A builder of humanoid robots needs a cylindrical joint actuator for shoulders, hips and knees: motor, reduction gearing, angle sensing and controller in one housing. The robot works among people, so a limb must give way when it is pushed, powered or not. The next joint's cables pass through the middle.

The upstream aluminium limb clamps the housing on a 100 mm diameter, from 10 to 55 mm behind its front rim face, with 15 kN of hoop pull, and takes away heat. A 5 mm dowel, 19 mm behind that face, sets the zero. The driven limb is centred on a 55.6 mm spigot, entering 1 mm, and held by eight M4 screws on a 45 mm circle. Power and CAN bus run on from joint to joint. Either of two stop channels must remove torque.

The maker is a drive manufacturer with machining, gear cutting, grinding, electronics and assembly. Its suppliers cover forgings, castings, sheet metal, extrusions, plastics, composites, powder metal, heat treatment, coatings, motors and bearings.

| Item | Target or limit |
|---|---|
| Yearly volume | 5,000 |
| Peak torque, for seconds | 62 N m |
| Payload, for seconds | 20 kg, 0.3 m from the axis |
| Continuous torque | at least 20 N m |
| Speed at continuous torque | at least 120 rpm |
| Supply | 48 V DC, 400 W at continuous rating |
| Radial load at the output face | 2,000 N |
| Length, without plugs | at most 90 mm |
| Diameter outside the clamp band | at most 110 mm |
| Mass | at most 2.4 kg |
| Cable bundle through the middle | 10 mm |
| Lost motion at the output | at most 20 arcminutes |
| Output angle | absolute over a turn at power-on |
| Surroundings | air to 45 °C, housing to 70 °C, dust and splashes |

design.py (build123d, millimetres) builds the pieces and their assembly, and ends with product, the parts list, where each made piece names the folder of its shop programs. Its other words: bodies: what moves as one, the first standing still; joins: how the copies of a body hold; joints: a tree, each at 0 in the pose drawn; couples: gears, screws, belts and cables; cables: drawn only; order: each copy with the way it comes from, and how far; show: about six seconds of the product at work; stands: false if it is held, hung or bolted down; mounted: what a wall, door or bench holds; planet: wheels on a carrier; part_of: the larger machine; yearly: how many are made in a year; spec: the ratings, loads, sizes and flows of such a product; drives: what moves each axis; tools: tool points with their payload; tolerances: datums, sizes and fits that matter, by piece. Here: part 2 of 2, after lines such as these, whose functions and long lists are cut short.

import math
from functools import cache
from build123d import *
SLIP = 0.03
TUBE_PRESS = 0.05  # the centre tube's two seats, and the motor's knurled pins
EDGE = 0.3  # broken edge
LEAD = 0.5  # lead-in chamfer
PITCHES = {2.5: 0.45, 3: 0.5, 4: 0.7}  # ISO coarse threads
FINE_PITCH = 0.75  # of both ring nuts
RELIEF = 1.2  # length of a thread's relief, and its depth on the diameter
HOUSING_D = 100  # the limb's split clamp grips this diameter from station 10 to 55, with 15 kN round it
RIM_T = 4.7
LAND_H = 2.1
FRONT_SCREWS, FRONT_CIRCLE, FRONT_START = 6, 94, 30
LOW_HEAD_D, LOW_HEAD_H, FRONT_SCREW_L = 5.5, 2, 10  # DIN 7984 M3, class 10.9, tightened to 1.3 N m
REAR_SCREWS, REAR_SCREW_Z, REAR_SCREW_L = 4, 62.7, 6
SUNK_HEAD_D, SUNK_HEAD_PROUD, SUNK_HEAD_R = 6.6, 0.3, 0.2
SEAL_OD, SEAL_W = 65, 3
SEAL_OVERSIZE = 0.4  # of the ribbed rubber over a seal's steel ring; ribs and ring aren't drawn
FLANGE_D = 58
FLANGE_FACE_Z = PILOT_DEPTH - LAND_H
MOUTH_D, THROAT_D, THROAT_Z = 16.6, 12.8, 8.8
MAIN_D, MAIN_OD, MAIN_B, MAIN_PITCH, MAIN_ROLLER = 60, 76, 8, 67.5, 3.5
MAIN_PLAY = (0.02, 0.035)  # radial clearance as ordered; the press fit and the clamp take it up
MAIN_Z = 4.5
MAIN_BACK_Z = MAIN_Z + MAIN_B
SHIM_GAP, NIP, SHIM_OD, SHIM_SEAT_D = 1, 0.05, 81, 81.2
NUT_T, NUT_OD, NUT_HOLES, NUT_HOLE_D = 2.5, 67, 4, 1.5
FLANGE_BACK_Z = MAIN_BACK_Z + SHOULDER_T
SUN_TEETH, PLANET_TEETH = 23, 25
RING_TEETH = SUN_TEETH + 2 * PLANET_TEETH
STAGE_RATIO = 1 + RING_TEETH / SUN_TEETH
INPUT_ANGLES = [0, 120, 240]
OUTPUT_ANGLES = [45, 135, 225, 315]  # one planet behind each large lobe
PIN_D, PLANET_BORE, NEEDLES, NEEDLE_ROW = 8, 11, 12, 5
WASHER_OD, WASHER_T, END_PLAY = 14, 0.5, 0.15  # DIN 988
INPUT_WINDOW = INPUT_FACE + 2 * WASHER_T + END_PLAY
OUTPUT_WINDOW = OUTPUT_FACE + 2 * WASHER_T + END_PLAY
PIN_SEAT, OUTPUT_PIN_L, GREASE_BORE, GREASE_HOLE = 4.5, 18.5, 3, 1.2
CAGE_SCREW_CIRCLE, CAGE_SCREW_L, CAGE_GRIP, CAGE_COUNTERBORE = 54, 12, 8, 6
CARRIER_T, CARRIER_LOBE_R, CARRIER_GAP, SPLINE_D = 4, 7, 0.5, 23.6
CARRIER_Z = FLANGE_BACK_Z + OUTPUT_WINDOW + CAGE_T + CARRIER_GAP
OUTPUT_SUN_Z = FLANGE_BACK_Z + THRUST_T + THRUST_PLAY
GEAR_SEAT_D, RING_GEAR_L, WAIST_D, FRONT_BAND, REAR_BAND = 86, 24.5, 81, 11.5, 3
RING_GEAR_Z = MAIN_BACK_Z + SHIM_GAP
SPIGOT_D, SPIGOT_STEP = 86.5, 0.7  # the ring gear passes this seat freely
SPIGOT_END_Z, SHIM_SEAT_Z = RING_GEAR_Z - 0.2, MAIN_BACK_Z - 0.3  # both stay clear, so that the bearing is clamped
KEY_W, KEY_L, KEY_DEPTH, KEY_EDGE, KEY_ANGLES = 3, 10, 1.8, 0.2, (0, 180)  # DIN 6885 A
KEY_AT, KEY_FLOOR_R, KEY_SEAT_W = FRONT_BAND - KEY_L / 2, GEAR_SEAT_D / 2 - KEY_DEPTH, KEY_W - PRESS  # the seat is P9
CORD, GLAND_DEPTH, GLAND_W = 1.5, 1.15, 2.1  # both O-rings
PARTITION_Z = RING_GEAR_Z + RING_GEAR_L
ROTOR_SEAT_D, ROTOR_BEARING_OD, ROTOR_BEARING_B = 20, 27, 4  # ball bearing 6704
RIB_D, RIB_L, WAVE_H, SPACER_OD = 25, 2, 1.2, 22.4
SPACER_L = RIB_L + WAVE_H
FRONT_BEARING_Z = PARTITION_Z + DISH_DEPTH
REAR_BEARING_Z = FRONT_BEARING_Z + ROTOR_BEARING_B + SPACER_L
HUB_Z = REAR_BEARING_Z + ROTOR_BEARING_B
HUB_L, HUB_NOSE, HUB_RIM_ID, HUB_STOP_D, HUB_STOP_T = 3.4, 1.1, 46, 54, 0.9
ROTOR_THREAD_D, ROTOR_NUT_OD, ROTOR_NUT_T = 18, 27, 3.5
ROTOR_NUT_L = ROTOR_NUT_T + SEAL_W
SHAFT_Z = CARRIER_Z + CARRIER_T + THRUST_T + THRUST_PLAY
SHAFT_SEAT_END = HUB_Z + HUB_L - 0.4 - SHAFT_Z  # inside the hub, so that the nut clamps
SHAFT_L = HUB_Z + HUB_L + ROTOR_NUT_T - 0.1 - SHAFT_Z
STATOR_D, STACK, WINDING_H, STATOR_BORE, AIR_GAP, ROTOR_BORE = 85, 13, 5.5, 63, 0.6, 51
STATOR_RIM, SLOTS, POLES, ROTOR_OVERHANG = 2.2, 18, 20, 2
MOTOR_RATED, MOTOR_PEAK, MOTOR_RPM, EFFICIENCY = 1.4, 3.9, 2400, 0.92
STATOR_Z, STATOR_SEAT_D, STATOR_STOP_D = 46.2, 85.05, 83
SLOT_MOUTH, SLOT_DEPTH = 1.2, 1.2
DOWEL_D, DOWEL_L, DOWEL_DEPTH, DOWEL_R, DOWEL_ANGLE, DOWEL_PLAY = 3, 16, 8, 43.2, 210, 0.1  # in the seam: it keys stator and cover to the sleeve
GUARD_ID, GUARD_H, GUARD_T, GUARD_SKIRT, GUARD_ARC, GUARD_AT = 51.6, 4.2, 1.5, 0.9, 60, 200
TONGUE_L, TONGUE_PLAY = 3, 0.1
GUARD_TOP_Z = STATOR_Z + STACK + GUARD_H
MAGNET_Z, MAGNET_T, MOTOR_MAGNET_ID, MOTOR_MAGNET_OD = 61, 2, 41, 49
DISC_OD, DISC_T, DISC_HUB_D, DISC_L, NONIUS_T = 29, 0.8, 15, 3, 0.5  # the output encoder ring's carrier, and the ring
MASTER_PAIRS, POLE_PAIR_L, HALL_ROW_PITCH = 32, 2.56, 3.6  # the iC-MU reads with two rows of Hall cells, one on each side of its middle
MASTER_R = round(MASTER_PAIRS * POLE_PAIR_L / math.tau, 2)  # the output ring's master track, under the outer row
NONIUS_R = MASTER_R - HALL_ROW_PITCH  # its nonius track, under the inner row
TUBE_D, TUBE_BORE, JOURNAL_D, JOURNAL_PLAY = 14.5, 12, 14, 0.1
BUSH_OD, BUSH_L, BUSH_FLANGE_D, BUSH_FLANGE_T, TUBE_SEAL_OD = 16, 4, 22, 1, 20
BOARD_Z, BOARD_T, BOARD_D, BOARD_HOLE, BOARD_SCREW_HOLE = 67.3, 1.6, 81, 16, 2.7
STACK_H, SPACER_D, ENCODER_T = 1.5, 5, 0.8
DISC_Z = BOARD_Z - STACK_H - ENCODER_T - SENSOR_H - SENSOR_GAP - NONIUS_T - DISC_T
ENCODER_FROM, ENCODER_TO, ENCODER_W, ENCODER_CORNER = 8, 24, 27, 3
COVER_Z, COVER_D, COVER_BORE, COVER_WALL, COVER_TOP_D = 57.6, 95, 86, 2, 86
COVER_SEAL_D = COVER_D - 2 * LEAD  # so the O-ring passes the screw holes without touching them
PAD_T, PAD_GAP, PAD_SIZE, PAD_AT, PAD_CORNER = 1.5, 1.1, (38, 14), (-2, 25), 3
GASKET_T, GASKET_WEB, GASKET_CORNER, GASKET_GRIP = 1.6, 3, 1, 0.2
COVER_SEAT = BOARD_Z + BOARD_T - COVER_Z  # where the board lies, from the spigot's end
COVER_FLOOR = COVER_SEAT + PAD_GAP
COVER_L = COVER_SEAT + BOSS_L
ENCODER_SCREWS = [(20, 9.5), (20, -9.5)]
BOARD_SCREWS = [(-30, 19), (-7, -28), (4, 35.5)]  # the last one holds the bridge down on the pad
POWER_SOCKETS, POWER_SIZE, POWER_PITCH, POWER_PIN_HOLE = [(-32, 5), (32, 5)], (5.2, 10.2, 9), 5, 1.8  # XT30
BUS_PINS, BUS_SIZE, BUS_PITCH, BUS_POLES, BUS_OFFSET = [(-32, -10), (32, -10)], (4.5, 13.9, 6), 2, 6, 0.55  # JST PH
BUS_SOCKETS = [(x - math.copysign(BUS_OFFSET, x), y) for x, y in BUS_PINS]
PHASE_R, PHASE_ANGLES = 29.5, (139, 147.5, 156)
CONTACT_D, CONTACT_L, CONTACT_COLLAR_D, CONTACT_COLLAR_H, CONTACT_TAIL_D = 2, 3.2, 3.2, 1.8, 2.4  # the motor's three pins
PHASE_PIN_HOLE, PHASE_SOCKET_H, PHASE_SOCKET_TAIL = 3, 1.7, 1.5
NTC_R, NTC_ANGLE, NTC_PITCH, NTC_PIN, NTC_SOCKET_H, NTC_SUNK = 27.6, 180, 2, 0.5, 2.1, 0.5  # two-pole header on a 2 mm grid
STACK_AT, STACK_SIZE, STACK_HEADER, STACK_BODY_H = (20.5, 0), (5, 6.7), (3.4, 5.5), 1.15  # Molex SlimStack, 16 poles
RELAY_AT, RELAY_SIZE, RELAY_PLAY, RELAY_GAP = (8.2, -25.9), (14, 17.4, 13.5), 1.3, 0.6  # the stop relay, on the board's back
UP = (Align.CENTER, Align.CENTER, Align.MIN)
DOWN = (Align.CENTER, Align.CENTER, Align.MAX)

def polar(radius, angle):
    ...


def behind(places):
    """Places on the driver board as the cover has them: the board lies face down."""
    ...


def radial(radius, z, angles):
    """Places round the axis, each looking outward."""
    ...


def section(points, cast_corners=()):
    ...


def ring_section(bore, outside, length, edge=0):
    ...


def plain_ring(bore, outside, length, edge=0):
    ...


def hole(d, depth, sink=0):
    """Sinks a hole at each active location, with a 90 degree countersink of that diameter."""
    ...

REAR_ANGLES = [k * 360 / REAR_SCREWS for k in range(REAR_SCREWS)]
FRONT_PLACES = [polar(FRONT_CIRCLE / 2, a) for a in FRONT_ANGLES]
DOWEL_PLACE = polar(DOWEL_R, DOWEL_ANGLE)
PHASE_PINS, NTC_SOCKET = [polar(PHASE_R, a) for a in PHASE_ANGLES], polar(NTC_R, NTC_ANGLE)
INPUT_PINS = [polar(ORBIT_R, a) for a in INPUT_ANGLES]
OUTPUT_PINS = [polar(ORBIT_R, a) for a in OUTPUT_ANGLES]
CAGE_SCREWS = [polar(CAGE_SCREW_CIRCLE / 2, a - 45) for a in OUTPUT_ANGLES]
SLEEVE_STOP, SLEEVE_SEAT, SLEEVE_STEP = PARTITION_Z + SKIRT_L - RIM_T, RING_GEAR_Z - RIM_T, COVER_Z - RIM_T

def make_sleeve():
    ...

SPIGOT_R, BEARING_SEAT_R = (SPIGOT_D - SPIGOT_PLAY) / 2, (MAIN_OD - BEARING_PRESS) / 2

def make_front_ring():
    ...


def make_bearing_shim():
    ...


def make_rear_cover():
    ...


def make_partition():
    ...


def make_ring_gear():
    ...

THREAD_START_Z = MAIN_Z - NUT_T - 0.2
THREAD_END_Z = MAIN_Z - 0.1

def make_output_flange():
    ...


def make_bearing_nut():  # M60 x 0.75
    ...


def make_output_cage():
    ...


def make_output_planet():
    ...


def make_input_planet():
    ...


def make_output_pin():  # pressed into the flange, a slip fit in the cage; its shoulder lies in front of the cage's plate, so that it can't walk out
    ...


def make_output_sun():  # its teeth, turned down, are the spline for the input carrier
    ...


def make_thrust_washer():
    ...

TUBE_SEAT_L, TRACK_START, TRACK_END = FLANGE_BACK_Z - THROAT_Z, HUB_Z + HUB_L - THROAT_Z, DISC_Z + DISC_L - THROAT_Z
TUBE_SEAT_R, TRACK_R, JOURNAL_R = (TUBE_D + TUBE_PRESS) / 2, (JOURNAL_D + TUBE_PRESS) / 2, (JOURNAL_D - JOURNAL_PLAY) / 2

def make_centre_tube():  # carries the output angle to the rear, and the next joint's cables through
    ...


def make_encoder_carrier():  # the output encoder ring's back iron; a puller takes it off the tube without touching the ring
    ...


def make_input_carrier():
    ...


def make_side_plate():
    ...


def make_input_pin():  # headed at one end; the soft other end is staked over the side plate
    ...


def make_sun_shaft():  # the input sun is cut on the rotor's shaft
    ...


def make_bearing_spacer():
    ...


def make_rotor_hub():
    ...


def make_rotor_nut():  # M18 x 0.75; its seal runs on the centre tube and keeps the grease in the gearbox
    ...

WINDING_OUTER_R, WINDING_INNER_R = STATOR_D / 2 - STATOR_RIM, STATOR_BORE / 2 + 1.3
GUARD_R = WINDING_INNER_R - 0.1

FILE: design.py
def make_lead_guard():  # carries the motor's pins over the rotor; two tongues in the stator's slots give it its place
    corner = (GUARD_R - GUARD_SKIRT, GUARD_H - GUARD_T)
    outline = [(GUARD_ID / 2, corner[1]), corner, (corner[0], 0), (GUARD_R, 0), (GUARD_R, GUARD_H), (GUARD_ID / 2, GUARD_H)]
    with BuildPart() as guard:
        revolve(section(outline, [corner]).rotate(Axis.Z, -GUARD_ARC / 2), Axis.Z, GUARD_ARC)
        with PolarLocations(GUARD_R - (GUARD_SKIRT + TONGUE_PLAY) / 2, 2, -360 / SLOTS, 2 * 360 / SLOTS, endpoint=True):
            Box(GUARD_SKIRT - TONGUE_PLAY, SLOT_MOUTH - TONGUE_PLAY, TONGUE_L, align=DOWN)
        with Locations((0, 0, GUARD_H)):
            with Locations(*[polar(PHASE_R, -a - GUARD_AT) for a in PHASE_ANGLES]):
                hole(CONTACT_TAIL_D, GUARD_T)
            with PolarLocations(NTC_R, 1, -NTC_ANGLE - GUARD_AT):
                Box(NTC_PITCH + TONGUE_PLAY, 2 * NTC_PITCH + TONGUE_PLAY, NTC_SUNK, align=DOWN, mode=Mode.SUBTRACT)
    return guard.part


# ---- Boards, bare; their parts sides face the motor
def make_driver_board():
    with BuildPart() as board:
        with BuildSketch():
            Circle(BOARD_D / 2)
            Circle(BOARD_HOLE / 2, mode=Mode.SUBTRACT)
            with Locations(*ENCODER_SCREWS, *BOARD_SCREWS):
                Circle(BOARD_SCREW_HOLE / 2, mode=Mode.SUBTRACT)
            with Locations(*POWER_SOCKETS), GridLocations(0, POWER_PITCH, 1, 2):
                Circle(POWER_PIN_HOLE / 2, mode=Mode.SUBTRACT)
            with Locations(*PHASE_PINS):
                Circle(PHASE_PIN_HOLE / 2, mode=Mode.SUBTRACT)
        extrude(amount=BOARD_T)
    return board.part


def make_encoder_board():
    with BuildPart() as board:
        with BuildSketch():
            with Locations(((ENCODER_FROM + ENCODER_TO) / 2, 0)):
                RectangleRounded(ENCODER_TO - ENCODER_FROM, ENCODER_W, ENCODER_CORNER)
            with Locations(*ENCODER_SCREWS):
                Circle(BOARD_SCREW_HOLE / 2, mode=Mode.SUBTRACT)
        extrude(amount=ENCODER_T)
    return board.part


def make_thermal_pad():  # behind the six transistors, squeezed by a quarter
    with BuildPart() as pad:
        with BuildSketch():
            RectangleRounded(*PAD_SIZE, PAD_CORNER)
        extrude(amount=PAD_T)
    return pad.part


def gasket_holes():
    """The corners of a snug hole for each socket of one side, from the middle of the power socket."""
    x0, y0 = POWER_SOCKETS[1]
    return [[(x - x0 + u * (w - GASKET_GRIP) / 2, y - y0 + v * (l - GASKET_GRIP) / 2) for u, v in ((1, 1), (-1, 1), (-1, -1), (1, -1))]
            for (x, y), (w, l, _) in ((POWER_SOCKETS[1], POWER_SIZE), (BUS_SOCKETS[1], BUS_SIZE))]


def gasket_outline():
    xs, ys = zip(*[corner for corners in gasket_holes() for corner in corners])
    left, right, low, high = min(xs) - GASKET_WEB, max(xs) + GASKET_WEB, min(ys) - GASKET_WEB, max(ys) + GASKET_WEB
    return [(right, high), (left, high), (left, low), (right, low)]


def make_socket_gasket():  # between board and cover, squeezed by three tenths
    with BuildPart() as gasket:
        with BuildSketch() as sheet:
            Polygon(*gasket_outline(), align=None)
            fillet(sheet.vertices(), GASKET_CORNER + GASKET_WEB)
            for corners in gasket_holes():
                with BuildSketch(mode=Mode.SUBTRACT) as window:
                    Polygon(*corners, align=None)
                    fillet(window.vertices(), GASKET_CORNER)
        extrude(amount=GASKET_T)
    return gasket.part


# ---- Bought: motor
def make_stator_stack():
    with BuildPart() as stack:
        revolve(ring_section(STATOR_BORE, STATOR_D, STACK), Axis.Z)
        with PolarLocations(STATOR_BORE / 2, SLOTS):
            Box(2 * SLOT_DEPTH, SLOT_MOUTH, STACK, align=UP, mode=Mode.SUBTRACT)  # slot mouths between the teeth
        with Locations(DOWEL_PLACE):
            Cylinder((DOWEL_D + SLIP) / 2, STACK, align=UP, mode=Mode.SUBTRACT)  # the laminations' key notch, behind a tooth
    return stack.part


def make_stator_windings():
    with BuildPart() as windings:
        with Locations((0, 0, -WINDING_H), (0, 0, STACK)):
            Cylinder(WINDING_OUTER_R, WINDING_H, align=UP)
            Cylinder(WINDING_INNER_R, WINDING_H, align=UP, mode=Mode.SUBTRACT)
        ends = windings.edges().filter_by(GeomType.CIRCLE).group_by(Axis.Z)
        chamfer(ends[0] + ends[-1], 0.3 * WINDING_H)
        with Locations((0, 0, -WINDING_H), (0, 0, STACK + WINDING_H)), PolarLocations((WINDING_OUTER_R + WINDING_INNER_R) / 2, SLOTS):
            Box(10, 0.5 + STATOR_D / 150, 1.5 * WINDING_H, mode=Mode.SUBTRACT)  # between the coils
    return windings.part


def make_rotor():  # in the stator's coordinates
    outer, length = STATOR_BORE / 2 - AIR_GAP, STACK + 2 * ROTOR_OVERHANG
    with BuildPart() as rotor:
        with Locations((0, 0, STACK / 2)):
            Cylinder(outer, length)
            Cylinder(ROTOR_BORE / 2, length, mode=Mode.SUBTRACT)
            with PolarLocations(outer, POLES):
                Box((outer - ROTOR_BORE / 2) * 1.1, 0.5, length, mode=Mode.SUBTRACT)  # between the magnets
    return rotor.part


# ---- Bought: bearings and seals
def make_main_outer_ring():
    p, h, c = MAIN_PITCH / 2 + 0.25, MAIN_ROLLER * 0.707, MAIN_B / 2
    with BuildPart() as ring:
        revolve(section([(p, 0), (MAIN_OD / 2, 0), (MAIN_OD / 2, MAIN_B), (p, MAIN_B), (p, c + h), (p + h, c), (p, c - h)]), Axis.Z)
        chamfer(ring.edges().filter_by(GeomType.CIRCLE).group_by(SortBy.RADIUS)[-1], EDGE)
    return ring.part


def make_main_inner_ring():  # the row of crossed rollers is one ridge on this ring
    p, h, c = MAIN_PITCH / 2, MAIN_ROLLER * 0.707, MAIN_B / 2
    track = [(p - 0.25, 0), (p - 0.25, c - h), (p + 0.2, c - h), (p + 0.2 + h, c), (p + 0.2, c + h), (p - 0.25, c + h), (p - 0.25, MAIN_B)]
    with BuildPart() as ring:
        revolve(section([(MAIN_D / 2, 0), *track, (MAIN_D / 2, MAIN_B)]), Axis.Z)
        chamfer(ring.edges().filter_by(GeomType.CIRCLE).group_by(SortBy.RADIUS)[0], EDGE)
    return ring.part


BALL_CIRCLE, BALL_D, BALLS = (ROTOR_SEAT_D + ROTOR_BEARING_OD) / 2, 2, 16


def grooved_ring(bore, outside, groove_d):
    with BuildPart() as ring:
        revolve(ring_section(bore, outside, ROTOR_BEARING_B, 0.15), Axis.Z)
        with Locations((0, 0, ROTOR_BEARING_B / 2)):
            Torus(BALL_CIRCLE / 2, groove_d / 2, mode=Mode.SUBTRACT)
    return ring.part


def make_rotor_bearing_outer():
    return grooved_ring(BALL_CIRCLE + 1.1, ROTOR_BEARING_OD, BALL_D + 0.04)


def make_rotor_bearing_inner():  # with the balls; cage and seals are left out
    with BuildPart() as ring:
        add(grooved_ring(ROTOR_SEAT_D, BALL_CIRCLE - 1.1, BALL_D - 0.2))
        with Locations((0, 0, ROTOR_BEARING_B / 2)), PolarLocations(BALL_CIRCLE / 2, BALLS, 10):
            Sphere(BALL_D / 2)
    return ring.part


def make_needle_cage():
    middle, needle = (PIN_D + PLANET_BORE) / 4, (PLANET_BORE - PIN_D) / 2
    with BuildPart() as cage:
        revolve(ring_section(2 * middle - 0.8, 2 * middle + 0.8, NEEDLE_ROW - 0.1), Axis.Z)
        with Locations((0, 0, LEAD)), PolarLocations(middle, NEEDLES):
            Cylinder(needle / 2, NEEDLE_ROW - 0.1 - 2 * LEAD, align=UP)
    return cage.part


def make_planet_washer():
    return plain_ring(PIN_D + 0.05, WASHER_OD, WASHER_T)


def make_wave_washer():
    sheet, inner, outer = 0.4, 24.4, 26.7
    wave = (WAVE_H - sheet) / 2

    def rim(d):
        return Edge.make_spline([(*polar(d / 2, a), wave + wave * math.cos(math.radians(3 * a))) for a in range(0, 360, 10)], periodic=True)

    with BuildPart() as washer:
        extrude(Face.make_surface_from_curves(rim(inner), rim(outer)), amount=sheet, dir=(0, 0, 1))
    return washer.part


def make_tube_bush():  # origin where the flange bears
    with BuildPart() as bush:
        Cylinder(BUSH_FLANGE_D / 2, BUSH_FLANGE_T, align=DOWN)
        Cylinder(BUSH_OD / 2, BUSH_L - BUSH_FLANGE_T, align=UP)
        chamfer(bush.edges().sort_by(Axis.Z)[-1], EDGE)
        Cylinder(JOURNAL_D / 2, 2 * BUSH_L, mode=Mode.SUBTRACT)
    return bush.part


def lip_seal(shaft_d, seat_d):
    """Its closed side, which faces the weather, is at z = 0."""
    r, outer = shaft_d / 2, (seat_d + SEAL_OVERSIZE) / 2
    case = [(r + 1, 0), (outer - LEAD, 0), (outer, LEAD), (outer, SEAL_W - EDGE), (outer - EDGE, SEAL_W), (outer - 1.2, SEAL_W), (outer - 1.2, 1)]
    lip = [(r + 1.3, 1), (r + 0.7, SEAL_W - EDGE), (r - 0.2, SEAL_W - 0.8), (r + 0.5, 0.6)]
    with BuildPart() as seal:
        revolve(section(case + lip), Axis.Z)
    return seal.part


def make_shaft_seal():
    return lip_seal(FLANGE_D, SEAL_OD)


def make_tube_seal():
    return lip_seal(JOURNAL_D, TUBE_SEAL_OD)


def o_ring(bore):
    with BuildPart() as ring:
        Torus((bore + CORD) / 2, CORD / 2)
    return ring.part


def make_front_o_ring():
    return o_ring(GEAR_SEAT_D)


def make_rear_o_ring():
    return o_ring(COVER_SEAL_D - 2 * CORD)


# ---- Bought: fasteners
def shank(d, length):
    """Adds a screw's shank below the origin."""
    Cylinder(d / 2, length - 0.12 * d, align=DOWN)
    with Locations((0, 0, -length)):
        Cone(0.38 * d, d / 2, 0.12 * d, align=UP)


def socket_screw(d, length, head_d, head_h, key, edge):
    with BuildPart() as screw:
        Cylinder(head_d / 2, head_h, align=UP)
        fillet(screw.edges().sort_by(Axis.Z)[-1], edge)
        shank(d, length)
        with BuildSketch(Plane.XY.offset(head_h)):
            RegularPolygon(key / 2, 6, major_radius=False)
        extrude(amount=-0.7 * head_h, mode=Mode.SUBTRACT)
    return screw.part


def make_front_screw():
    return socket_screw(3, FRONT_SCREW_L, LOW_HEAD_D, LOW_HEAD_H, 2, EDGE)


def make_cage_screw():
    return socket_screw(3, CAGE_SCREW_L, 5.5, 3, 2.5, EDGE)


def make_board_screw():
    return socket_screw(2.5, 6, 4.7, 1.4, 1.5, 1.3)


def make_encoder_screw():
    return socket_screw(2.5, 8, 4.7, 1.4, 1.5, 1.3)


def make_rear_screw():  # origin where the head's cone begins
    cone = (SUNK_HEAD_D - 3) / 2
    with BuildPart() as screw:
        Cylinder(SUNK_HEAD_D / 2, SUNK_HEAD_PROUD, align=UP)
        fillet(screw.edges().sort_by(Axis.Z)[-1], SUNK_HEAD_R)
        Cone(1.5, SUNK_HEAD_D / 2, cone, align=DOWN)
        shank(3, REAR_SCREW_L - SUNK_HEAD_PROUD)
        with BuildSketch(Plane.XY.offset(SUNK_HEAD_PROUD)) as drive:  # six-lobe T10
            Circle(1.4)
            with PolarLocations(1.5, 6, 30):
                Circle(0.5, mode=Mode.SUBTRACT)
        extrude(amount=-1.3, mode=Mode.SUBTRACT)
    return screw.part


def make_dowel():
    with BuildPart() as dowel:
        Cylinder(DOWEL_D / 2, DOWEL_L, align=UP)
        chamfer(dowel.edges().filter_by(GeomType.CIRCLE), 0.25)
    return dowel.part


def make_key():
    with BuildPart() as key:
        with BuildSketch():
            SlotOverall(KEY_L, KEY_W)
        extrude(amount=KEY_W)
        ends = key.faces().sort_by(Axis.Z)
        chamfer(ends[0].edges() + ends[-1].edges(), KEY_EDGE)
    return key.part


def make_board_spacer():
    return plain_ring(BOARD_SCREW_HOLE, SPACER_D, STACK_H)


# ---- Bought: encoder rings and connectors
def make_motor_magnet():
    return plain_ring(MOTOR_MAGNET_ID, MOTOR_MAGNET_OD, MAGNET_T)


def make_output_magnet():
    return plain_ring(DISC_HUB_D + SLIP, DISC_OD, NONIUS_T)


def upright_socket(size, wall, poles, pitch, pin_d, pins_x=0):
    """A shrouded row of pins that stands on the board; two corners are filled to key the plug."""
    w, l, h = size
    with BuildPart() as socket:
        with BuildSketch():
            RectangleRounded(w, l, 0.6)
        extrude(amount=h)
        with BuildSketch(Plane.XY.offset(h)) as mouth:
            Rectangle(w - 2 * wall, l - 2 * wall)
            chamfer(mouth.vertices().group_by(Axis.Y)[-1], 0.8)
        extrude(amount=1.5 - h, mode=Mode.SUBTRACT)
        with Locations((pins_x, 0)), GridLocations(0, pitch, 1, poles):
            Cylinder(pin_d / 2, h - 1, align=UP)
    return socket.part


def make_power_socket():
    return upright_socket(POWER_SIZE, 0.5, 2, POWER_PITCH, 2)


def make_bus_socket():
    return upright_socket(BUS_SIZE, 0.5, BUS_POLES, BUS_PITCH, 0.5, BUS_OFFSET)


def make_stop_relay():  # its pins aren't drawn
    with BuildPart() as relay:
        with BuildSketch():
            RectangleRounded(*RELAY_SIZE[:2], 0.6)
        extrude(amount=RELAY_SIZE[2])
        fillet(relay.edges().group_by(Axis.Z)[-1], EDGE)
    return relay.part


def make_phase_socket():  # reflowed from the parts side, it ends inside the board; its spring crown isn't drawn
    with BuildPart() as socket:
        Cylinder(PHASE_PIN_HOLE / 2 - SLIP, PHASE_SOCKET_TAIL, align=DOWN)
        Cylinder(CONTACT_COLLAR_D / 2, PHASE_SOCKET_H, align=UP)
        with Locations((0, 0, PHASE_SOCKET_H)):
            hole(CONTACT_D, PHASE_SOCKET_H + PHASE_SOCKET_TAIL, CONTACT_D + 2 * LEAD)
    return socket.part


def make_phase_plug():  # origin where the collar bears; the motor's lead is soldered to the collar
    with BuildPart() as pin:
        Cylinder((CONTACT_TAIL_D + TUBE_PRESS) / 2, GUARD_T, align=DOWN)
        Cylinder(CONTACT_COLLAR_D / 2, CONTACT_COLLAR_H, align=UP)
        Cylinder(CONTACT_D / 2, CONTACT_COLLAR_H + CONTACT_L, align=UP)
        fillet(pin.edges().sort_by(Axis.Z)[-1], CONTACT_D / 3)
    return pin.part


def make_thermistor_socket():
    with BuildPart() as socket:
        Box(NTC_PITCH + LEAD, 2 * NTC_PITCH, NTC_SOCKET_H, align=UP)
        with Locations((0, 0, NTC_SOCKET_H)), GridLocations(0, NTC_PITCH, 1, 2):
            hole(NTC_PIN, NTC_SOCKET_H, NTC_PIN + 2 * LEAD)
    return socket.part


def make_thermistor_plug():
    with BuildPart() as plug:
        Box(NTC_PITCH, 2 * NTC_PITCH, NTC_PITCH, align=UP)
        with GridLocations(0, NTC_PITCH, 1, 2):
            Cylinder(NTC_PIN / 2, 2 * NTC_PITCH, align=UP)
    return plug.part


def make_stack_socket():
    with BuildPart() as socket:
        Box(*STACK_SIZE, STACK_BODY_H, align=UP)
        with Locations((0, 0, STACK_H)):
            Box(*STACK_HEADER, STACK_BODY_H, align=DOWN, mode=Mode.SUBTRACT)
    return socket.part


def make_stack_header():
    with BuildPart() as header:
        Box(*STACK_HEADER, STACK_BODY_H, align=UP)
    return header.part


# ---- Placing: the axis lies along x, and the unit rests on its lowest screw head
AXIS_HEIGHT = HOUSING_D / 2 + SUNK_HEAD_PROUD
UNIT = Plane((0, 0, AXIS_HEIGHT), x_dir=(0, 0, 1), z_dir=(1, 0, 0)).location
FLIP = Rot(180, 0, 0)


def at(z, place=(0, 0), turn=0):
    return UNIT * Pos(*place, z) * Rot(0, 0, turn)


def on_board(place=(0, 0), height=0):
    """On the driver board's parts side."""
    return at(BOARD_Z) * FLIP * Pos(*place, height)


def planet_turn(angle):
    """How far a planet has rolled in the ring gear when its pin stands at that angle."""
    return angle * (1 - RING_TEETH / PLANET_TEETH)


INPUT_WINDOW_Z = CARRIER_Z + CARRIER_T
PLANET_LIFT = WASHER_T + END_PLAY / 2

if __name__ == "__main__":
    input_planet, output_planet, input_pin, output_pin = make_input_planet(), make_output_planet(), make_input_pin(), make_output_pin()
    needle_cage, planet_washer, thrust_washer = make_needle_cage(), make_planet_washer(), make_thrust_washer()
    bearing_outer, bearing_inner = make_rotor_bearing_outer(), make_rotor_bearing_inner()
    front_screw, rear_screw, cage_screw, key = make_front_screw(), make_rear_screw(), make_cage_screw(), make_key()
    board_screw, encoder_screw, board_spacer = make_board_screw(), make_encoder_screw(), make_board_spacer()
    power_socket, bus_socket, socket_gasket = make_power_socket(), make_bus_socket(), make_socket_gasket()
    phase_socket, phase_plug, tube_seal = make_phase_socket(), make_phase_plug(), make_tube_seal()
    assembly = Compound(children=[
        at(RIM_T) * make_sleeve(),  # Sleeve-1
        at(0) * make_front_ring(),  # Front ring-1
        at(MAIN_BACK_Z - NIP / 2) * make_bearing_shim(),  # Bearing shim-1
        *[at(LOW_HEAD_H, p) * FLIP * front_screw for p in FRONT_PLACES],  # Front screw
        at(-LAND_H) * make_shaft_seal(),  # Shaft seal-1
        at(RIM_T + GLAND_W / 2) * make_front_o_ring(),  # Front O-ring-1
        at(MAIN_Z) * make_main_outer_ring(),  # Main bearing outer ring-1
        at(MAIN_Z) * make_main_inner_ring(),  # Main bearing inner ring-1
        at(0) * make_output_flange(),  # Output flange-1
        at(MAIN_Z - NUT_T) * make_bearing_nut(),  # Bearing nut-1
        at(THROAT_Z) * make_centre_tube(),  # Centre tube-1
        at(FLANGE_BACK_Z) * make_output_cage(),  # Output cage-1
        *[at(FLANGE_BACK_Z + CAGE_GRIP, p) * cage_screw for p in CAGE_SCREWS],  # Cage screw
        *[at(FLANGE_BACK_Z - PIN_SEAT, p, a) * output_pin for p, a in zip(OUTPUT_PINS, OUTPUT_ANGLES)],  # Output pin
        *[at(FLANGE_BACK_Z + PLANET_LIFT, p, planet_turn(a)) * output_planet for p, a in zip(OUTPUT_PINS, OUTPUT_ANGLES)],  # Output planet
        *[at(FLANGE_BACK_Z + PLANET_LIFT + z, p) * needle_cage for z in (0, NEEDLE_ROW) for p in OUTPUT_PINS],  # Needle cage
        *[at(FLANGE_BACK_Z + z, p) * planet_washer for z in (0, OUTPUT_WINDOW - WASHER_T) for p in OUTPUT_PINS],  # Planet washer
        at(RING_GEAR_Z) * make_ring_gear(),  # Ring gear-1
        *[UNIT * place * key for place in radial(KEY_FLOOR_R, RING_GEAR_Z + KEY_AT, KEY_ANGLES)],  # Key

        *[at(z) * thrust_washer for z in (FLANGE_BACK_Z, INPUT_WINDOW_Z)],  # Thrust washer
        at(OUTPUT_SUN_Z) * make_output_sun(),  # Output sun-1
        at(CARRIER_Z) * make_input_carrier(),  # Input carrier-1
        at(INPUT_WINDOW_Z + INPUT_WINDOW) * make_side_plate(),  # Side plate-1
        *[at(CARRIER_Z, p) * input_pin for p in INPUT_PINS],  # Input pin
        *[at(INPUT_WINDOW_Z + PLANET_LIFT, p, planet_turn(a)) * input_planet for p, a in zip(INPUT_PINS, INPUT_ANGLES)],  # Input planet
        *[at(INPUT_WINDOW_Z + PLANET_LIFT, p) * needle_cage for p in INPUT_PINS],  # Needle cage
        *[at(INPUT_WINDOW_Z + z, p) * planet_washer for z in (0, INPUT_WINDOW - WASHER_T) for p in INPUT_PINS],  # Planet washer
        at(PARTITION_Z) * make_partition(),  # Partition-1
        at(SHAFT_Z) * make_sun_shaft(),  # Sun shaft-1
        *[at(z) * bearing_outer for z in (FRONT_BEARING_Z, REAR_BEARING_Z)],  # Rotor bearing outer ring
        *[at(z) * bearing_inner for z in (FRONT_BEARING_Z, REAR_BEARING_Z)],  # Rotor bearing inner ring
        at(REAR_BEARING_Z - SPACER_L) * make_bearing_spacer(),  # Bearing spacer-1
        at(REAR_BEARING_Z - WAVE_H) * make_wave_washer(),  # Wave washer-1
        at(HUB_Z) * make_rotor_hub(),  # Rotor hub-1
        at(HUB_Z + HUB_L) * make_rotor_nut(),  # Rotor nut-1
        at(STATOR_Z) * make_rotor(),  # Rotor-1
        at(STATOR_Z) * make_stator_stack(),  # Stator stack-1
        at(STATOR_Z) * make_stator_windings(),  # Stator windings-1
        at(STATOR_Z + STACK, turn=GUARD_AT) * make_lead_guard(),  # Lead guard-1
        at(COVER_Z - DOWEL_DEPTH, DOWEL_PLACE) * make_dowel(),  # Dowel-1
        *[at(GUARD_TOP_Z, p) * phase_plug for p in behind(PHASE_PINS)],  # Phase plug
        at(GUARD_TOP_Z - NTC_SUNK, *behind([NTC_SOCKET])) * make_thermistor_plug(),  # Thermistor plug-1
        at(MAGNET_Z) * make_motor_magnet(),  # Motor encoder ring-1
        at(DISC_Z) * make_encoder_carrier(),  # Encoder carrier-1
        at(DISC_Z + DISC_T) * make_output_magnet(),  # Output encoder ring-1
        at(COVER_Z) * make_rear_cover(),  # Rear cover-1
        at(COVER_Z + GLAND_W / 2) * make_rear_o_ring(),  # Rear O-ring-1
        *[UNIT * place * rear_screw for place in radial(HOUSING_D / 2, REAR_SCREW_Z, REAR_ANGLES)],  # Rear screw
        at(COVER_Z + COVER_FLOOR) * make_tube_bush(),  # Tube bush-1
        *[at(z) * FLIP * tube_seal for z in (COVER_Z + COVER_L, HUB_Z + HUB_L + ROTOR_NUT_L)],  # Tube seal
        at(COVER_Z + COVER_SEAT, *behind([PAD_AT])) * make_thermal_pad(),  # Thermal pad-1
        on_board(height=-BOARD_T) * make_driver_board(),  # Driver board-1
        on_board(height=STACK_H) * make_encoder_board(),  # Encoder board-1
        *[on_board(p) * board_screw for p in BOARD_SCREWS],  # Board screw
        *[on_board(p) * board_spacer for p in ENCODER_SCREWS],  # Board spacer
        *[on_board(p, STACK_H + ENCODER_T) * encoder_screw for p in ENCODER_SCREWS],  # Encoder screw
        *[on_board(p, -BOARD_T) * FLIP * power_socket for p in POWER_SOCKETS],  # Power socket
        *[on_board(p, -BOARD_T) * FLIP * Rot(0, 0, turn) * bus_socket for p, turn in zip(BUS_SOCKETS, (180, 0))],  # Bus socket
        on_board(RELAY_AT, -BOARD_T) * FLIP * make_stop_relay(),  # Stop relay-1
        on_board(POWER_SOCKETS[0], -BOARD_T) * Rot(0, 180, 0) * socket_gasket,  # Socket gasket-1
        on_board(POWER_SOCKETS[1], -BOARD_T - GASKET_T) * socket_gasket,  # Socket gasket-2
        *[on_board(p) * phase_socket for p in PHASE_PINS],  # Phase socket
        on_board(NTC_SOCKET) * make_thermistor_socket(),  # Thermistor socket-1
        on_board(STACK_AT) * make_stack_socket(),  # Stack socket-1
        on_board(STACK_AT, STACK_H) * FLIP * make_stack_header(),  # Stack header-1
    ])


# ---- The product
def copies(name, first, last=None):
    """Name-1 to Name-first, or Name-first to Name-last."""
    return [f"{name}-{k}" for k in (range(first, last + 1) if last else range(1, first + 1))]


def point(location):
    return [round(v, 3) for v in location.position]


def made(folder, material, finish, **more):
    return {"folder": folder, "material": material, "finish": finish, **more}


def bought(name, material, finish, grams, **more):
    return {"bought": name, "material": material, "finish": finish, "grams": grams, **more}


def thread(male, d, pitch, start, end):
    return [{"male": male, "d": d, "pitch": pitch, "from": [0, 0, start], "to": [0, 0, end]}]


def held_to(band, radius, z):
    return {"features": [{"at": [0, round(radius, 3), round(z, 3)], "size": band}]}


def hinge(name, on, z, place=(0, 0)):
    return {"name": name, "type": "hinge", "on": on, "moves": name, "at": point(at(z, place)), "axis": [1, 0, 0]}


def from_front(*names, travel=30, **more):
    return {"put": list(names), "from": [-1, 0, 0], "travel": travel, **more}


def from_rear(*names, travel=30, **more):
    return {"put": list(names), "from": [1, 0, 0], "travel": travel, **more}


def from_outside(name, angles):
    return [{"put": [f"{name}-{k}"], "from": [round(v) for v in Plane(UNIT * place).z_dir], "travel": 12} for k, place in enumerate(radial(0, 0, angles), 1)]


def lead(d, finish, radius, angle):
    """One of the motor's own leads: from a pin on the lead guard straight out into the windings."""
    ends = [at(GUARD_TOP_Z + d / 2, polar(r, -angle)) for r in (radius, WINDING_INNER_R + 2)]
    outward = [round(v, 3) for v in (ends[1].position - ends[0].position).normalized()]
    return {"d": d, "finish": finish, "through": [["housing", point(end), outward] for end in ends]}


MOTOR = "frameless torque motor 85 x 13, bore 51, 1.4 N m"
MAIN_BEARING = f"crossed roller bearing 60 x 76 x 8, slim, 8.3 kN, radial clearance {MAIN_PLAY[0]:g} to {MAIN_PLAY[1]:g}"
ROTOR_BEARING = "thin section ball bearing 6704-2RS, 20 x 27 x 4"
CASE_STEEL, DIE_CAST = "case-hardening steel 16MnCr5", "aluminium A380"
RATIO = STAGE_RATIO ** 2
PLANET_SPIN = -RING_TEETH / PLANET_TEETH
OUT, IN, PHASES = len(OUTPUT_ANGLES), len(INPUT_ANGLES), len(PHASE_ANGLES)

product = {
    "name": "Planetary joint actuator",
    "yearly": 5000,
    "pieces": {
        "Sleeve": made("sleeve", "aluminium 6061-T6", "satin aluminium"),
        "Front ring": made("front_ring", DIE_CAST, "aluminium"),
        "Bearing shim": made("bearing_shim", "spring steel", "ground steel"),
        "Rear cover": made("rear_cover", DIE_CAST, "aluminium"),
        "Partition": made("partition", DIE_CAST, "aluminium"),
        "Rotor hub": made("rotor_hub", DIE_CAST, "aluminium"),
        "Output flange": made("output_flange", "alloy steel 42CrMo4", "zinc steel", threads=thread(True, MAIN_D, FINE_PITCH, THREAD_START_Z, THREAD_END_Z)),
        "Bearing nut": made("bearing_nut", "steel C45", "blackened steel", threads=thread(False, MAIN_D, FINE_PITCH, 0, NUT_T)),
        "Centre tube": made("centre_tube", "aluminium 6061-T6", "#1c1c1c anodised"),
        "Ring gear": made("ring_gear", "alloy steel 42CrMo4", "steel"),
        "Output cage": made("output_cage", "sintered steel", "steel"),
        "Output planet": made("output_planet", CASE_STEEL, "ground steel"),
        "Output pin": made("output_pin", "bearing steel 100Cr6", "ground steel"),
        "Output sun": made("output_sun", CASE_STEEL, "ground steel"),
        "Input carrier": made("input_carrier", "sintered steel", "steel"),
        "Input planet": made("input_planet", CASE_STEEL, "ground steel"),
        "Input pin": made("input_pin", "bearing steel 100Cr6", "ground steel", set=True),
        "Side plate": made("side_plate", "steel DC01", "steel"),
        "Thrust washer": made("thrust_washer", "phosphor bronze", "bronze"),
        "Sun shaft": made("sun_shaft", CASE_STEEL, "ground steel", threads=thread(True, ROTOR_THREAD_D, FINE_PITCH, SHAFT_SEAT_END + RELIEF, SHAFT_L)),
        "Rotor nut": made("rotor_nut", "steel C45", "blackened steel", threads=thread(False, ROTOR_THREAD_D, FINE_PITCH, 0, ROTOR_NUT_T)),
        "Bearing spacer": made("bearing_spacer", "free-cutting steel 11SMnPb30", "steel"),
        "Encoder carrier": made("encoder_carrier", "free-cutting steel 11SMnPb30", "blackened steel"),
        "Lead guard": made("lead_guard", "PBT-GF30 V0", "black plastic"),
        "Thermal pad": made("thermal_pad", "silicone", "light blue rubber"),  # a soft grade filled with ceramic
        "Socket gasket": made("socket_gasket", "foam", "dark grey foam"),  # closed-cell silicone sponge
        "Driver board": made("driver_board", "FR4", "green"),
        "Encoder board": made("encoder_board", "FR4", "green"),
        "Stator stack": bought(MOTOR, "laminated silicon steel", "steel", 164.2),
        "Stator windings": bought(MOTOR, "copper, potted", "copper", 168),
        "Rotor": bought(MOTOR, "steel ring with neodymium magnets", "nickel", 120.4),
        "Main bearing outer ring": bought(MAIN_BEARING, "bearing steel", "ground steel", 44),
        "Main bearing inner ring": bought(MAIN_BEARING, "bearing steel", "ground steel", 50),
        "Rotor bearing outer ring": bought(ROTOR_BEARING, "bearing steel", "ground steel", 2.8),
        "Rotor bearing inner ring": bought(ROTOR_BEARING, "bearing steel", "ground steel", 3),
        # Needle cage, wave washer, the large shaft seal and both encoder rings are made to order in these sizes; they count as bought
        "Needle cage": bought("needle roller and cage assembly K 8 x 11 x 5", "bearing steel", "bright steel", 0.9),
        "Planet washer": bought("thrust washer 8 x 14 x 0.5, hardened and lapped", "hardened steel", "steel", 0.4),
        "Wave washer": bought("wave spring washer for bearing 6704, 26.7 x 24.4 x 0.4, free 2.2, 20 N", "spring steel", "bright steel", 0.3, flexible=True),
        "Tube bush": bought("flanged plain bush 14 x 16 x 4, flange 22, plastic", "PA6-GF30", "dark grey plastic", 0.5),  # a sliding compound
        "Tube seal": bought("sealing ring G 14 x 20 x 3, springless lip, nbr", "rubber", "#383838 rubber", 1),
        "Shaft seal": bought("rotary shaft seal 58 x 65 x 3, springless, nbr", "rubber", "#383838 rubber", 3.5),
        "Front O-ring": {"bought": "ORING 86x1.5"},
        "Rear O-ring": {"bought": "ORING 91x1.5"},
        "Front screw": bought("low head socket screw DIN 7984 M3 x 10", "steel 10.9", "zinc steel", 0.8, threads=thread(True, 3, PITCHES[3], 0, -FRONT_SCREW_L)),
        "Rear screw": bought("countersunk six-lobe screw M3 x 6, T10", "steel 8.8", "zinc steel", 0.4,
                             threads=thread(True, 3, PITCHES[3], (3 - SUNK_HEAD_D) / 2, SUNK_HEAD_PROUD - REAR_SCREW_L)),
        "Cage screw": {"bought": "ISO4762 M3x12"},
        "Board screw": {"bought": "ISO7380 M2.5x6"},
        "Encoder screw": {"bought": "ISO7380 M2.5x8"},
        "Dowel": {"bought": "ISO2338 3x16"},
        "Key": bought("parallel key DIN6885 A 3 x 3 x 10, steel C45", "steel C45", "bright steel", 0.66),
        "Board spacer": bought("spacer sleeve M2.5 x 1.5, aluminium", "aluminium", "aluminium", 0.06),
        "Motor encoder ring": bought("encoder ring magnet 49 x 41 x 2, 20 poles", "bonded neodymium", "dark grey", 6.8),
        "Output encoder ring": bought(f"nonius encoder ring 29 x 15 x 0.5 for iC-MU, master track of {MASTER_PAIRS} pole pairs read at r {MASTER_R:g}, "
                                      f"nonius track of {MASTER_PAIRS - 1} at r {NONIUS_R:g}", "rubber-bonded ferrite", "dark grey", 0.9),
        "Power socket": bought("XT30 board socket, upright, 15 A, 30 A peak", "PA6", "yellow plastic", 1.2),
        "Bus socket": bought("JST PH board socket B6B-PH-K, 6 poles", "PA6", "white plastic", 0.3),
        "Stop relay": bought("twin board relay 17.4 x 14 x 13.5, 12 V coils, two changeover contacts", "PBT-GF30 V0", "black plastic", 8),  # wired to the contacts that are closed at rest
        "Phase socket": bought("solder-in spring socket for a 2 mm pin, 15 A, 30 A peak", "brass", "gold", 0.1),
        "Phase plug": bought("contact pin 2 mm with a knurled tail, 15 A, 30 A peak", "brass", "gold", 0.25),
        "Thermistor socket": bought("low board socket 1 x 2, 2 mm pitch, surface mount", "PA6", "black plastic", 0.05),
        "Thermistor plug": bought("pin header 1 x 2, 2 mm pitch, side tails", "PA6", "black plastic", 0.05),
        "Stack socket": bought("board-to-board socket SlimStack 54722, 16 poles, 1.5 stack", "PA6", "black plastic", 0.05),
        "Stack header": bought("board-to-board header SlimStack 55560, 16 poles", "PA6", "black plastic", 0.03),
    },
    # The spigot centres the output planets in the ring gear; the encoder's carrier holds by its fit alone
    "tolerances": {
        "Sleeve": held_to("H7", SPIGOT_D / 2, (GLAND_W + SLEEVE_SEAT) / 2),
        "Front ring": held_to("h6", SPIGOT_R, (RIM_T + SPIGOT_END_Z) / 2),
        "Encoder carrier": held_to("H7", JOURNAL_D / 2, DISC_L / 2),
        "Centre tube": held_to("h7", TRACK_R, (TRACK_START + TRACK_END) / 2),
    },
    "bodies": {
        "housing": ["Sleeve-1"],
        "output": ["Output flange-1", "Main bearing inner ring-1", "Bearing nut-1", "Centre tube-1", "Output cage-1", "Encoder carrier-1", "Output encoder ring-1",
                   "Thrust washer-1", *copies("Cage screw", OUT), *copies("Output pin", OUT), *copies("Planet washer", 2 * OUT), *copies("Needle cage", 2 * OUT)],
        "carrier": ["Input carrier-1", "Output sun-1", "Side plate-1", "Thrust washer-2", *copies("Input pin", IN),
                    *copies("Planet washer", 2 * OUT + 1, 2 * (OUT + IN)), *copies("Needle cage", 2 * OUT + 1, 2 * OUT + IN)],
        "rotor": ["Sun shaft-1", "Rotor hub-1", "Rotor-1", "Rotor nut-1", "Tube seal-2", "Bearing spacer-1", "Motor encoder ring-1", *copies("Rotor bearing inner ring", 2)],
        **{f"output planet {k}": [f"Output planet-{k}"] for k in range(1, OUT + 1)},
        **{f"input planet {k}": [f"Input planet-{k}"] for k in range(1, IN + 1)},
    },
    "joins": [
        ["Stator stack-1", "Sleeve-1", "glue"],  # cured at 80 C, so that the film is squeezed whenever it is cooler; the dowel takes the torque
        ["Dowel-1", "Sleeve-1", "press"],
        ["Lead guard-1", "Stator windings-1", "glue"],
        ["Thermistor plug-1", "Lead guard-1", "glue"],
        *[[pin, "Lead guard-1", "press"] for pin in copies("Phase plug", PHASES)],
        ["Rotor-1", "Rotor hub-1", "glue"],
        ["Motor encoder ring-1", "Rotor hub-1", "glue"],
        ["Output encoder ring-1", "Encoder carrier-1", "glue"],
        ["Encoder carrier-1", "Centre tube-1", "press"],  # to a depth gauged on this unit's own finished controller, which sets the sensor's gap
        # Both nuts hold by their threads; the glue is threadlocker, as the joint turns either way, and every screw has it too
        ["Bearing nut-1", "Output flange-1", "glue"],
        ["Rotor nut-1", "Sun shaft-1", "glue"],
        ["Ring gear-1", "Sleeve-1", "press"],
        *[[key, "Ring gear-1", "press"] for key in copies("Key", len(KEY_ANGLES))],
        ["Main bearing outer ring-1", "Front ring-1", "press"],
        ["Shaft seal-1", "Front ring-1", "press"],
        ["Centre tube-1", "Output flange-1", "press"],
        ["Output sun-1", "Input carrier-1", "press"],  # the light press only centres it; the spline carries the torque
        ["Tube bush-1", "Rear cover-1", "press"],
        ["Tube seal-1", "Rear cover-1", "press"],
        ["Tube seal-2", "Rotor nut-1", "press"],
        *[[pin, "Output flange-1", "press"] for pin in copies("Output pin", OUT)],
        # The flange alone places the pins, so any cage goes on; anaerobic retaining compound fills the tails' play, and the cage then bears its share
        *[[pin, "Output cage-1", "glue"] for pin in copies("Output pin", OUT)],
        *[[pin, "Input carrier-1", "press"] for pin in copies("Input pin", IN)],
        *[[pin, "Side plate-1", "stake"] for pin in copies("Input pin", IN)],
        *[[socket, "Driver board-1", "solder"] for socket in [*copies("Power socket", 2), *copies("Bus socket", 2), *copies("Phase socket", PHASES), "Thermistor socket-1", "Stack socket-1", "Stop relay-1"]],
        ["Stack header-1", "Encoder board-1", "solder"],
    ],
    "joints": [
        hinge("output", "housing", MAIN_Z + MAIN_B / 2),  # endless; the limb and the cables in the centre tube set its range in a robot
        hinge("carrier", "housing", CARRIER_Z),  # it has no bearing: it floats on the gears' teeth, between the thrust washers
        hinge("rotor", "housing", REAR_BEARING_Z),
        *[hinge(f"output planet {k}", "output", FLANGE_BACK_Z + OUTPUT_WINDOW / 2, p) for k, p in enumerate(OUTPUT_PINS, 1)],
        *[hinge(f"input planet {k}", "carrier", INPUT_WINDOW_Z + INPUT_WINDOW / 2, p) for k, p in enumerate(INPUT_PINS, 1)],
    ],
    "couples": [
        *[{"follows": f"output planet {k}", "drive": "output", "ratio": PLANET_SPIN, "between": [f"Output planet-{k}", "Ring gear-1"], "planet": True} for k in range(1, OUT + 1)],
        {"follows": "carrier", "drive": "output", "ratio": STAGE_RATIO, "between": ["Output sun-1", "Output planet-1"], "planet": True},
        *[{"follows": f"input planet {k}", "drive": "carrier", "ratio": PLANET_SPIN, "between": [f"Input planet-{k}", "Ring gear-1"], "planet": True} for k in range(1, IN + 1)],
        {"follows": "rotor", "drive": "carrier", "ratio": STAGE_RATIO, "between": ["Sun shaft-1", "Input planet-1"], "planet": True},
    ],
    # The rated torque needs the limb, clamped round the sleeve, as a heat sink; the peak lasts for seconds.
    "drives": [{"joint": "output", "by": ["Stator stack-1", "Rotor-1"], "rated": int(MOTOR_RATED * RATIO * EFFICIENCY),
                "peak": int(MOTOR_PEAK * RATIO * EFFICIENCY), "speed": int(6 * MOTOR_RPM / RATIO), "brake": False}],
    # On the flange itself, with no lever; on a limb of 0.3 m the drive holds 7 kg for good and 20 kg for seconds
    "tools": [{"on": "Output flange-1", "at": point(at(FLANGE_FACE_Z)), "payload_kg": 20}],
    # Supply: 48 V DC from the robot's battery at Power socket-1, 8 A rated and 22 A peak, behind a slow 15 A fuse at the battery
    #   Power socket-2 passes it on while the chain draws 15 A in all, 30 A for seconds; joints that work at full power together get a feed each.
    #   12 V, 0.35 A, from the driver board's first converter, for the gate drivers and the stop relay; from it 3.3 V, 0.15 A, for the logic and 5 V, 70 mA, for the encoder board.
    #   The battery takes the braking power; over 58 V on the link the controller stops feeding it back.
    # Motor: 9.2 A rated, 26 A peak, from the driver board's bridge through three sockets, the pins on the lead guard and the motor's own leads.
    # Winding thermistor: two leads and the thermistor plug to an analogue input. All five pins mate as the cover is pushed home.
    # Motor and output encoders: two sensors on the encoder board, by SPI through the stack connector. The output's is absolute over a turn.
    # CAN bus and stop button: Bus socket-1, chained on at Bus socket-2. Each of the two stop channels passes a 250 mA fuse,
    #   and holds a transistor switch in the gate drivers' 12 V. The stop relay's coils lie behind both switches: without that 12 V it shorts the motor's phases.
    #   The robot's harness is clipped to the cover's posts.
    # There is no brake and no fan. No lead crosses a joint; those of the next joint pass through the centre tube.
    "cables": [
        *[lead(1.6, colour, PHASE_R + CONTACT_COLLAR_D / 2, a) for a, colour in zip(PHASE_ANGLES, ("red rubber", "yellow rubber", "black rubber"))],
        *[lead(0.8, "white rubber", NTC_R + NTC_PITCH / 2, NTC_ANGLE + k * math.degrees(NTC_PITCH / 2 / NTC_R)) for k in (-1, 1)],
    ],
    "order": [
        {"put": ["Sleeve-1"]},
        from_rear("Dowel-1", travel=20),
        {"group": "stator", "steps": [
            {"put": ["Stator stack-1", "Stator windings-1"]},
            from_rear("Lead guard-1", travel=12),
            from_rear(*copies("Phase plug", PHASES), "Thermistor plug-1", travel=8)]},  # and the leads are soldered on
        from_rear("@stator"),
        {"group": "rotor unit", "steps": [
            {"put": ["Partition-1"]},
            from_front("Rotor bearing outer ring-1", "Rotor bearing inner ring-1", travel=12),
            from_front("Sun shaft-1"),
            from_rear("Bearing spacer-1", travel=18),
            from_rear("Wave washer-1", travel=18),
            from_rear("Rotor bearing outer ring-2", "Rotor bearing inner ring-2", travel=15),
            {"group": "hub", "steps": [{"put": ["Rotor hub-1"]}, from_rear("Rotor-1", travel=22), from_rear("Motor encoder ring-1", travel=8)]},
            from_rear("@hub", travel=20),
            from_rear("Rotor nut-1", travel=10)]},
        from_front("@rotor unit", travel=66),  # on a mandrel through the sun shaft, which keeps the magnets off the stator
        {"group": "ring", "steps": [{"put": ["Ring gear-1"]}, *from_outside("Key", KEY_ANGLES)]},
        from_front("@ring", travel=38),
        {"group": "input stage", "steps": [
            {"put": ["Input carrier-1"]},
            from_front("Output sun-1", travel=10),
            from_front(*copies("Input pin", IN), travel=16),
            from_rear(*copies("Planet washer", 2 * OUT + 1, 2 * OUT + IN), travel=12),
            from_rear("Thrust washer-2", travel=12),
            from_rear(*copies("Needle cage", 2 * OUT + 1, 2 * OUT + IN), travel=12),
            from_rear(*copies("Input planet", IN), travel=12),
            from_rear(*copies("Planet washer", 2 * OUT + IN + 1, 2 * (OUT + IN)), travel=8),
            from_rear("Side plate-1", travel=8)]},  # and the pins are staked
        from_front("@input stage", travel=40),  # each stage is turned as it slides into mesh; together they get 10 g of gear grease, for life
        from_front("Front O-ring-1", travel=8),
        {"group": "output stage", "steps": [
            {"put": ["Output flange-1"]},
            from_front("Main bearing outer ring-1", "Main bearing inner ring-1", travel=18),
            from_front("Bearing nut-1", travel=10),
            from_front("Front ring-1", travel=18),
            from_front("Shaft seal-1", travel=8),
            from_rear("Bearing shim-1", travel=8),  # the planets shut it in
            from_rear(*copies("Output pin", OUT), travel=10),
            from_rear("Centre tube-1", travel=22),
            from_rear(*copies("Planet washer", OUT), travel=18),
            from_rear("Thrust washer-1", travel=66),
            from_rear(*copies("Needle cage", OUT), travel=18),
            from_rear(*copies("Needle cage", OUT + 1, 2 * OUT), travel=14),
            from_rear(*copies("Output planet", OUT), travel=18),
            from_rear(*copies("Planet washer", OUT + 1, 2 * OUT), travel=8),
            from_rear("Output cage-1", travel=66),  # with retaining compound in its pin holes; it is screwed down before that cures, and greased after
            from_rear(*copies("Cage screw", OUT), travel=22)]},
        from_front("@output stage", travel=76),
        from_front(*copies("Front screw", FRONT_SCREWS), travel=18),
        from_rear("Tube seal-2", travel=20),
        {"group": "controller", "steps": [
            {"put": ["Rear cover-1"]},
            from_front("Tube bush-1", travel=18),
            from_front("Thermal pad-1", travel=14),
            {"group": "driver", "steps": [
                {"put": ["Driver board-1"]},
                from_rear(*copies("Power socket", 2), *copies("Bus socket", 2), "Stop relay-1", travel=8),
                from_front(*copies("Phase socket", PHASES), "Thermistor socket-1", "Stack socket-1", travel=8),
                from_rear(*copies("Socket gasket", 2), travel=12)]},
            from_front("@driver", travel=27),
            from_front(*copies("Board screw", len(BOARD_SCREWS)), travel=18),
            from_front(*copies("Board spacer", 2), travel=12),
            {"group": "encoder", "steps": [{"put": ["Encoder board-1"]}, from_rear("Stack header-1", travel=5)]},
            from_front("@encoder", travel=12),
            from_front(*copies("Encoder screw", 2), travel=18),
            from_front("Rear O-ring-1", travel=6)]},
        {"group": "nonius", "steps": [{"put": ["Encoder carrier-1"]}, from_rear("Output encoder ring-1", travel=6)]},
        from_rear("@nonius", travel=20),  # the ram's stop is set from the height of the controller's sensor
        from_rear("@controller", travel=22),
        from_rear("Tube seal-1", travel=8),
        *from_outside("Rear screw", REAR_ANGLES),
    ],
    "show": [
        {"move": {"output": 90}, "seconds": 1.5},
        {"move": {"output": -60}, "seconds": 1.5},
        {"move": {"output": 360}, "seconds": 3},
    ],
    "stands": False,
    "mounted": ["Sleeve-1"],
    "part_of": "humanoid robot",
    "spec": {
        "grams": 1900,
        "volts": 48,
        "watts": 400,
        "mates": [["Output flange-1", "PCD 45"]],
        "loads": [{"joint": "output", "newton_metres": 62}, {"on": "Output flange-1", "newtons": 2000, "way": [0, 0, -1], "at": point(at(FLANGE_FACE_Z))}],
    },
}
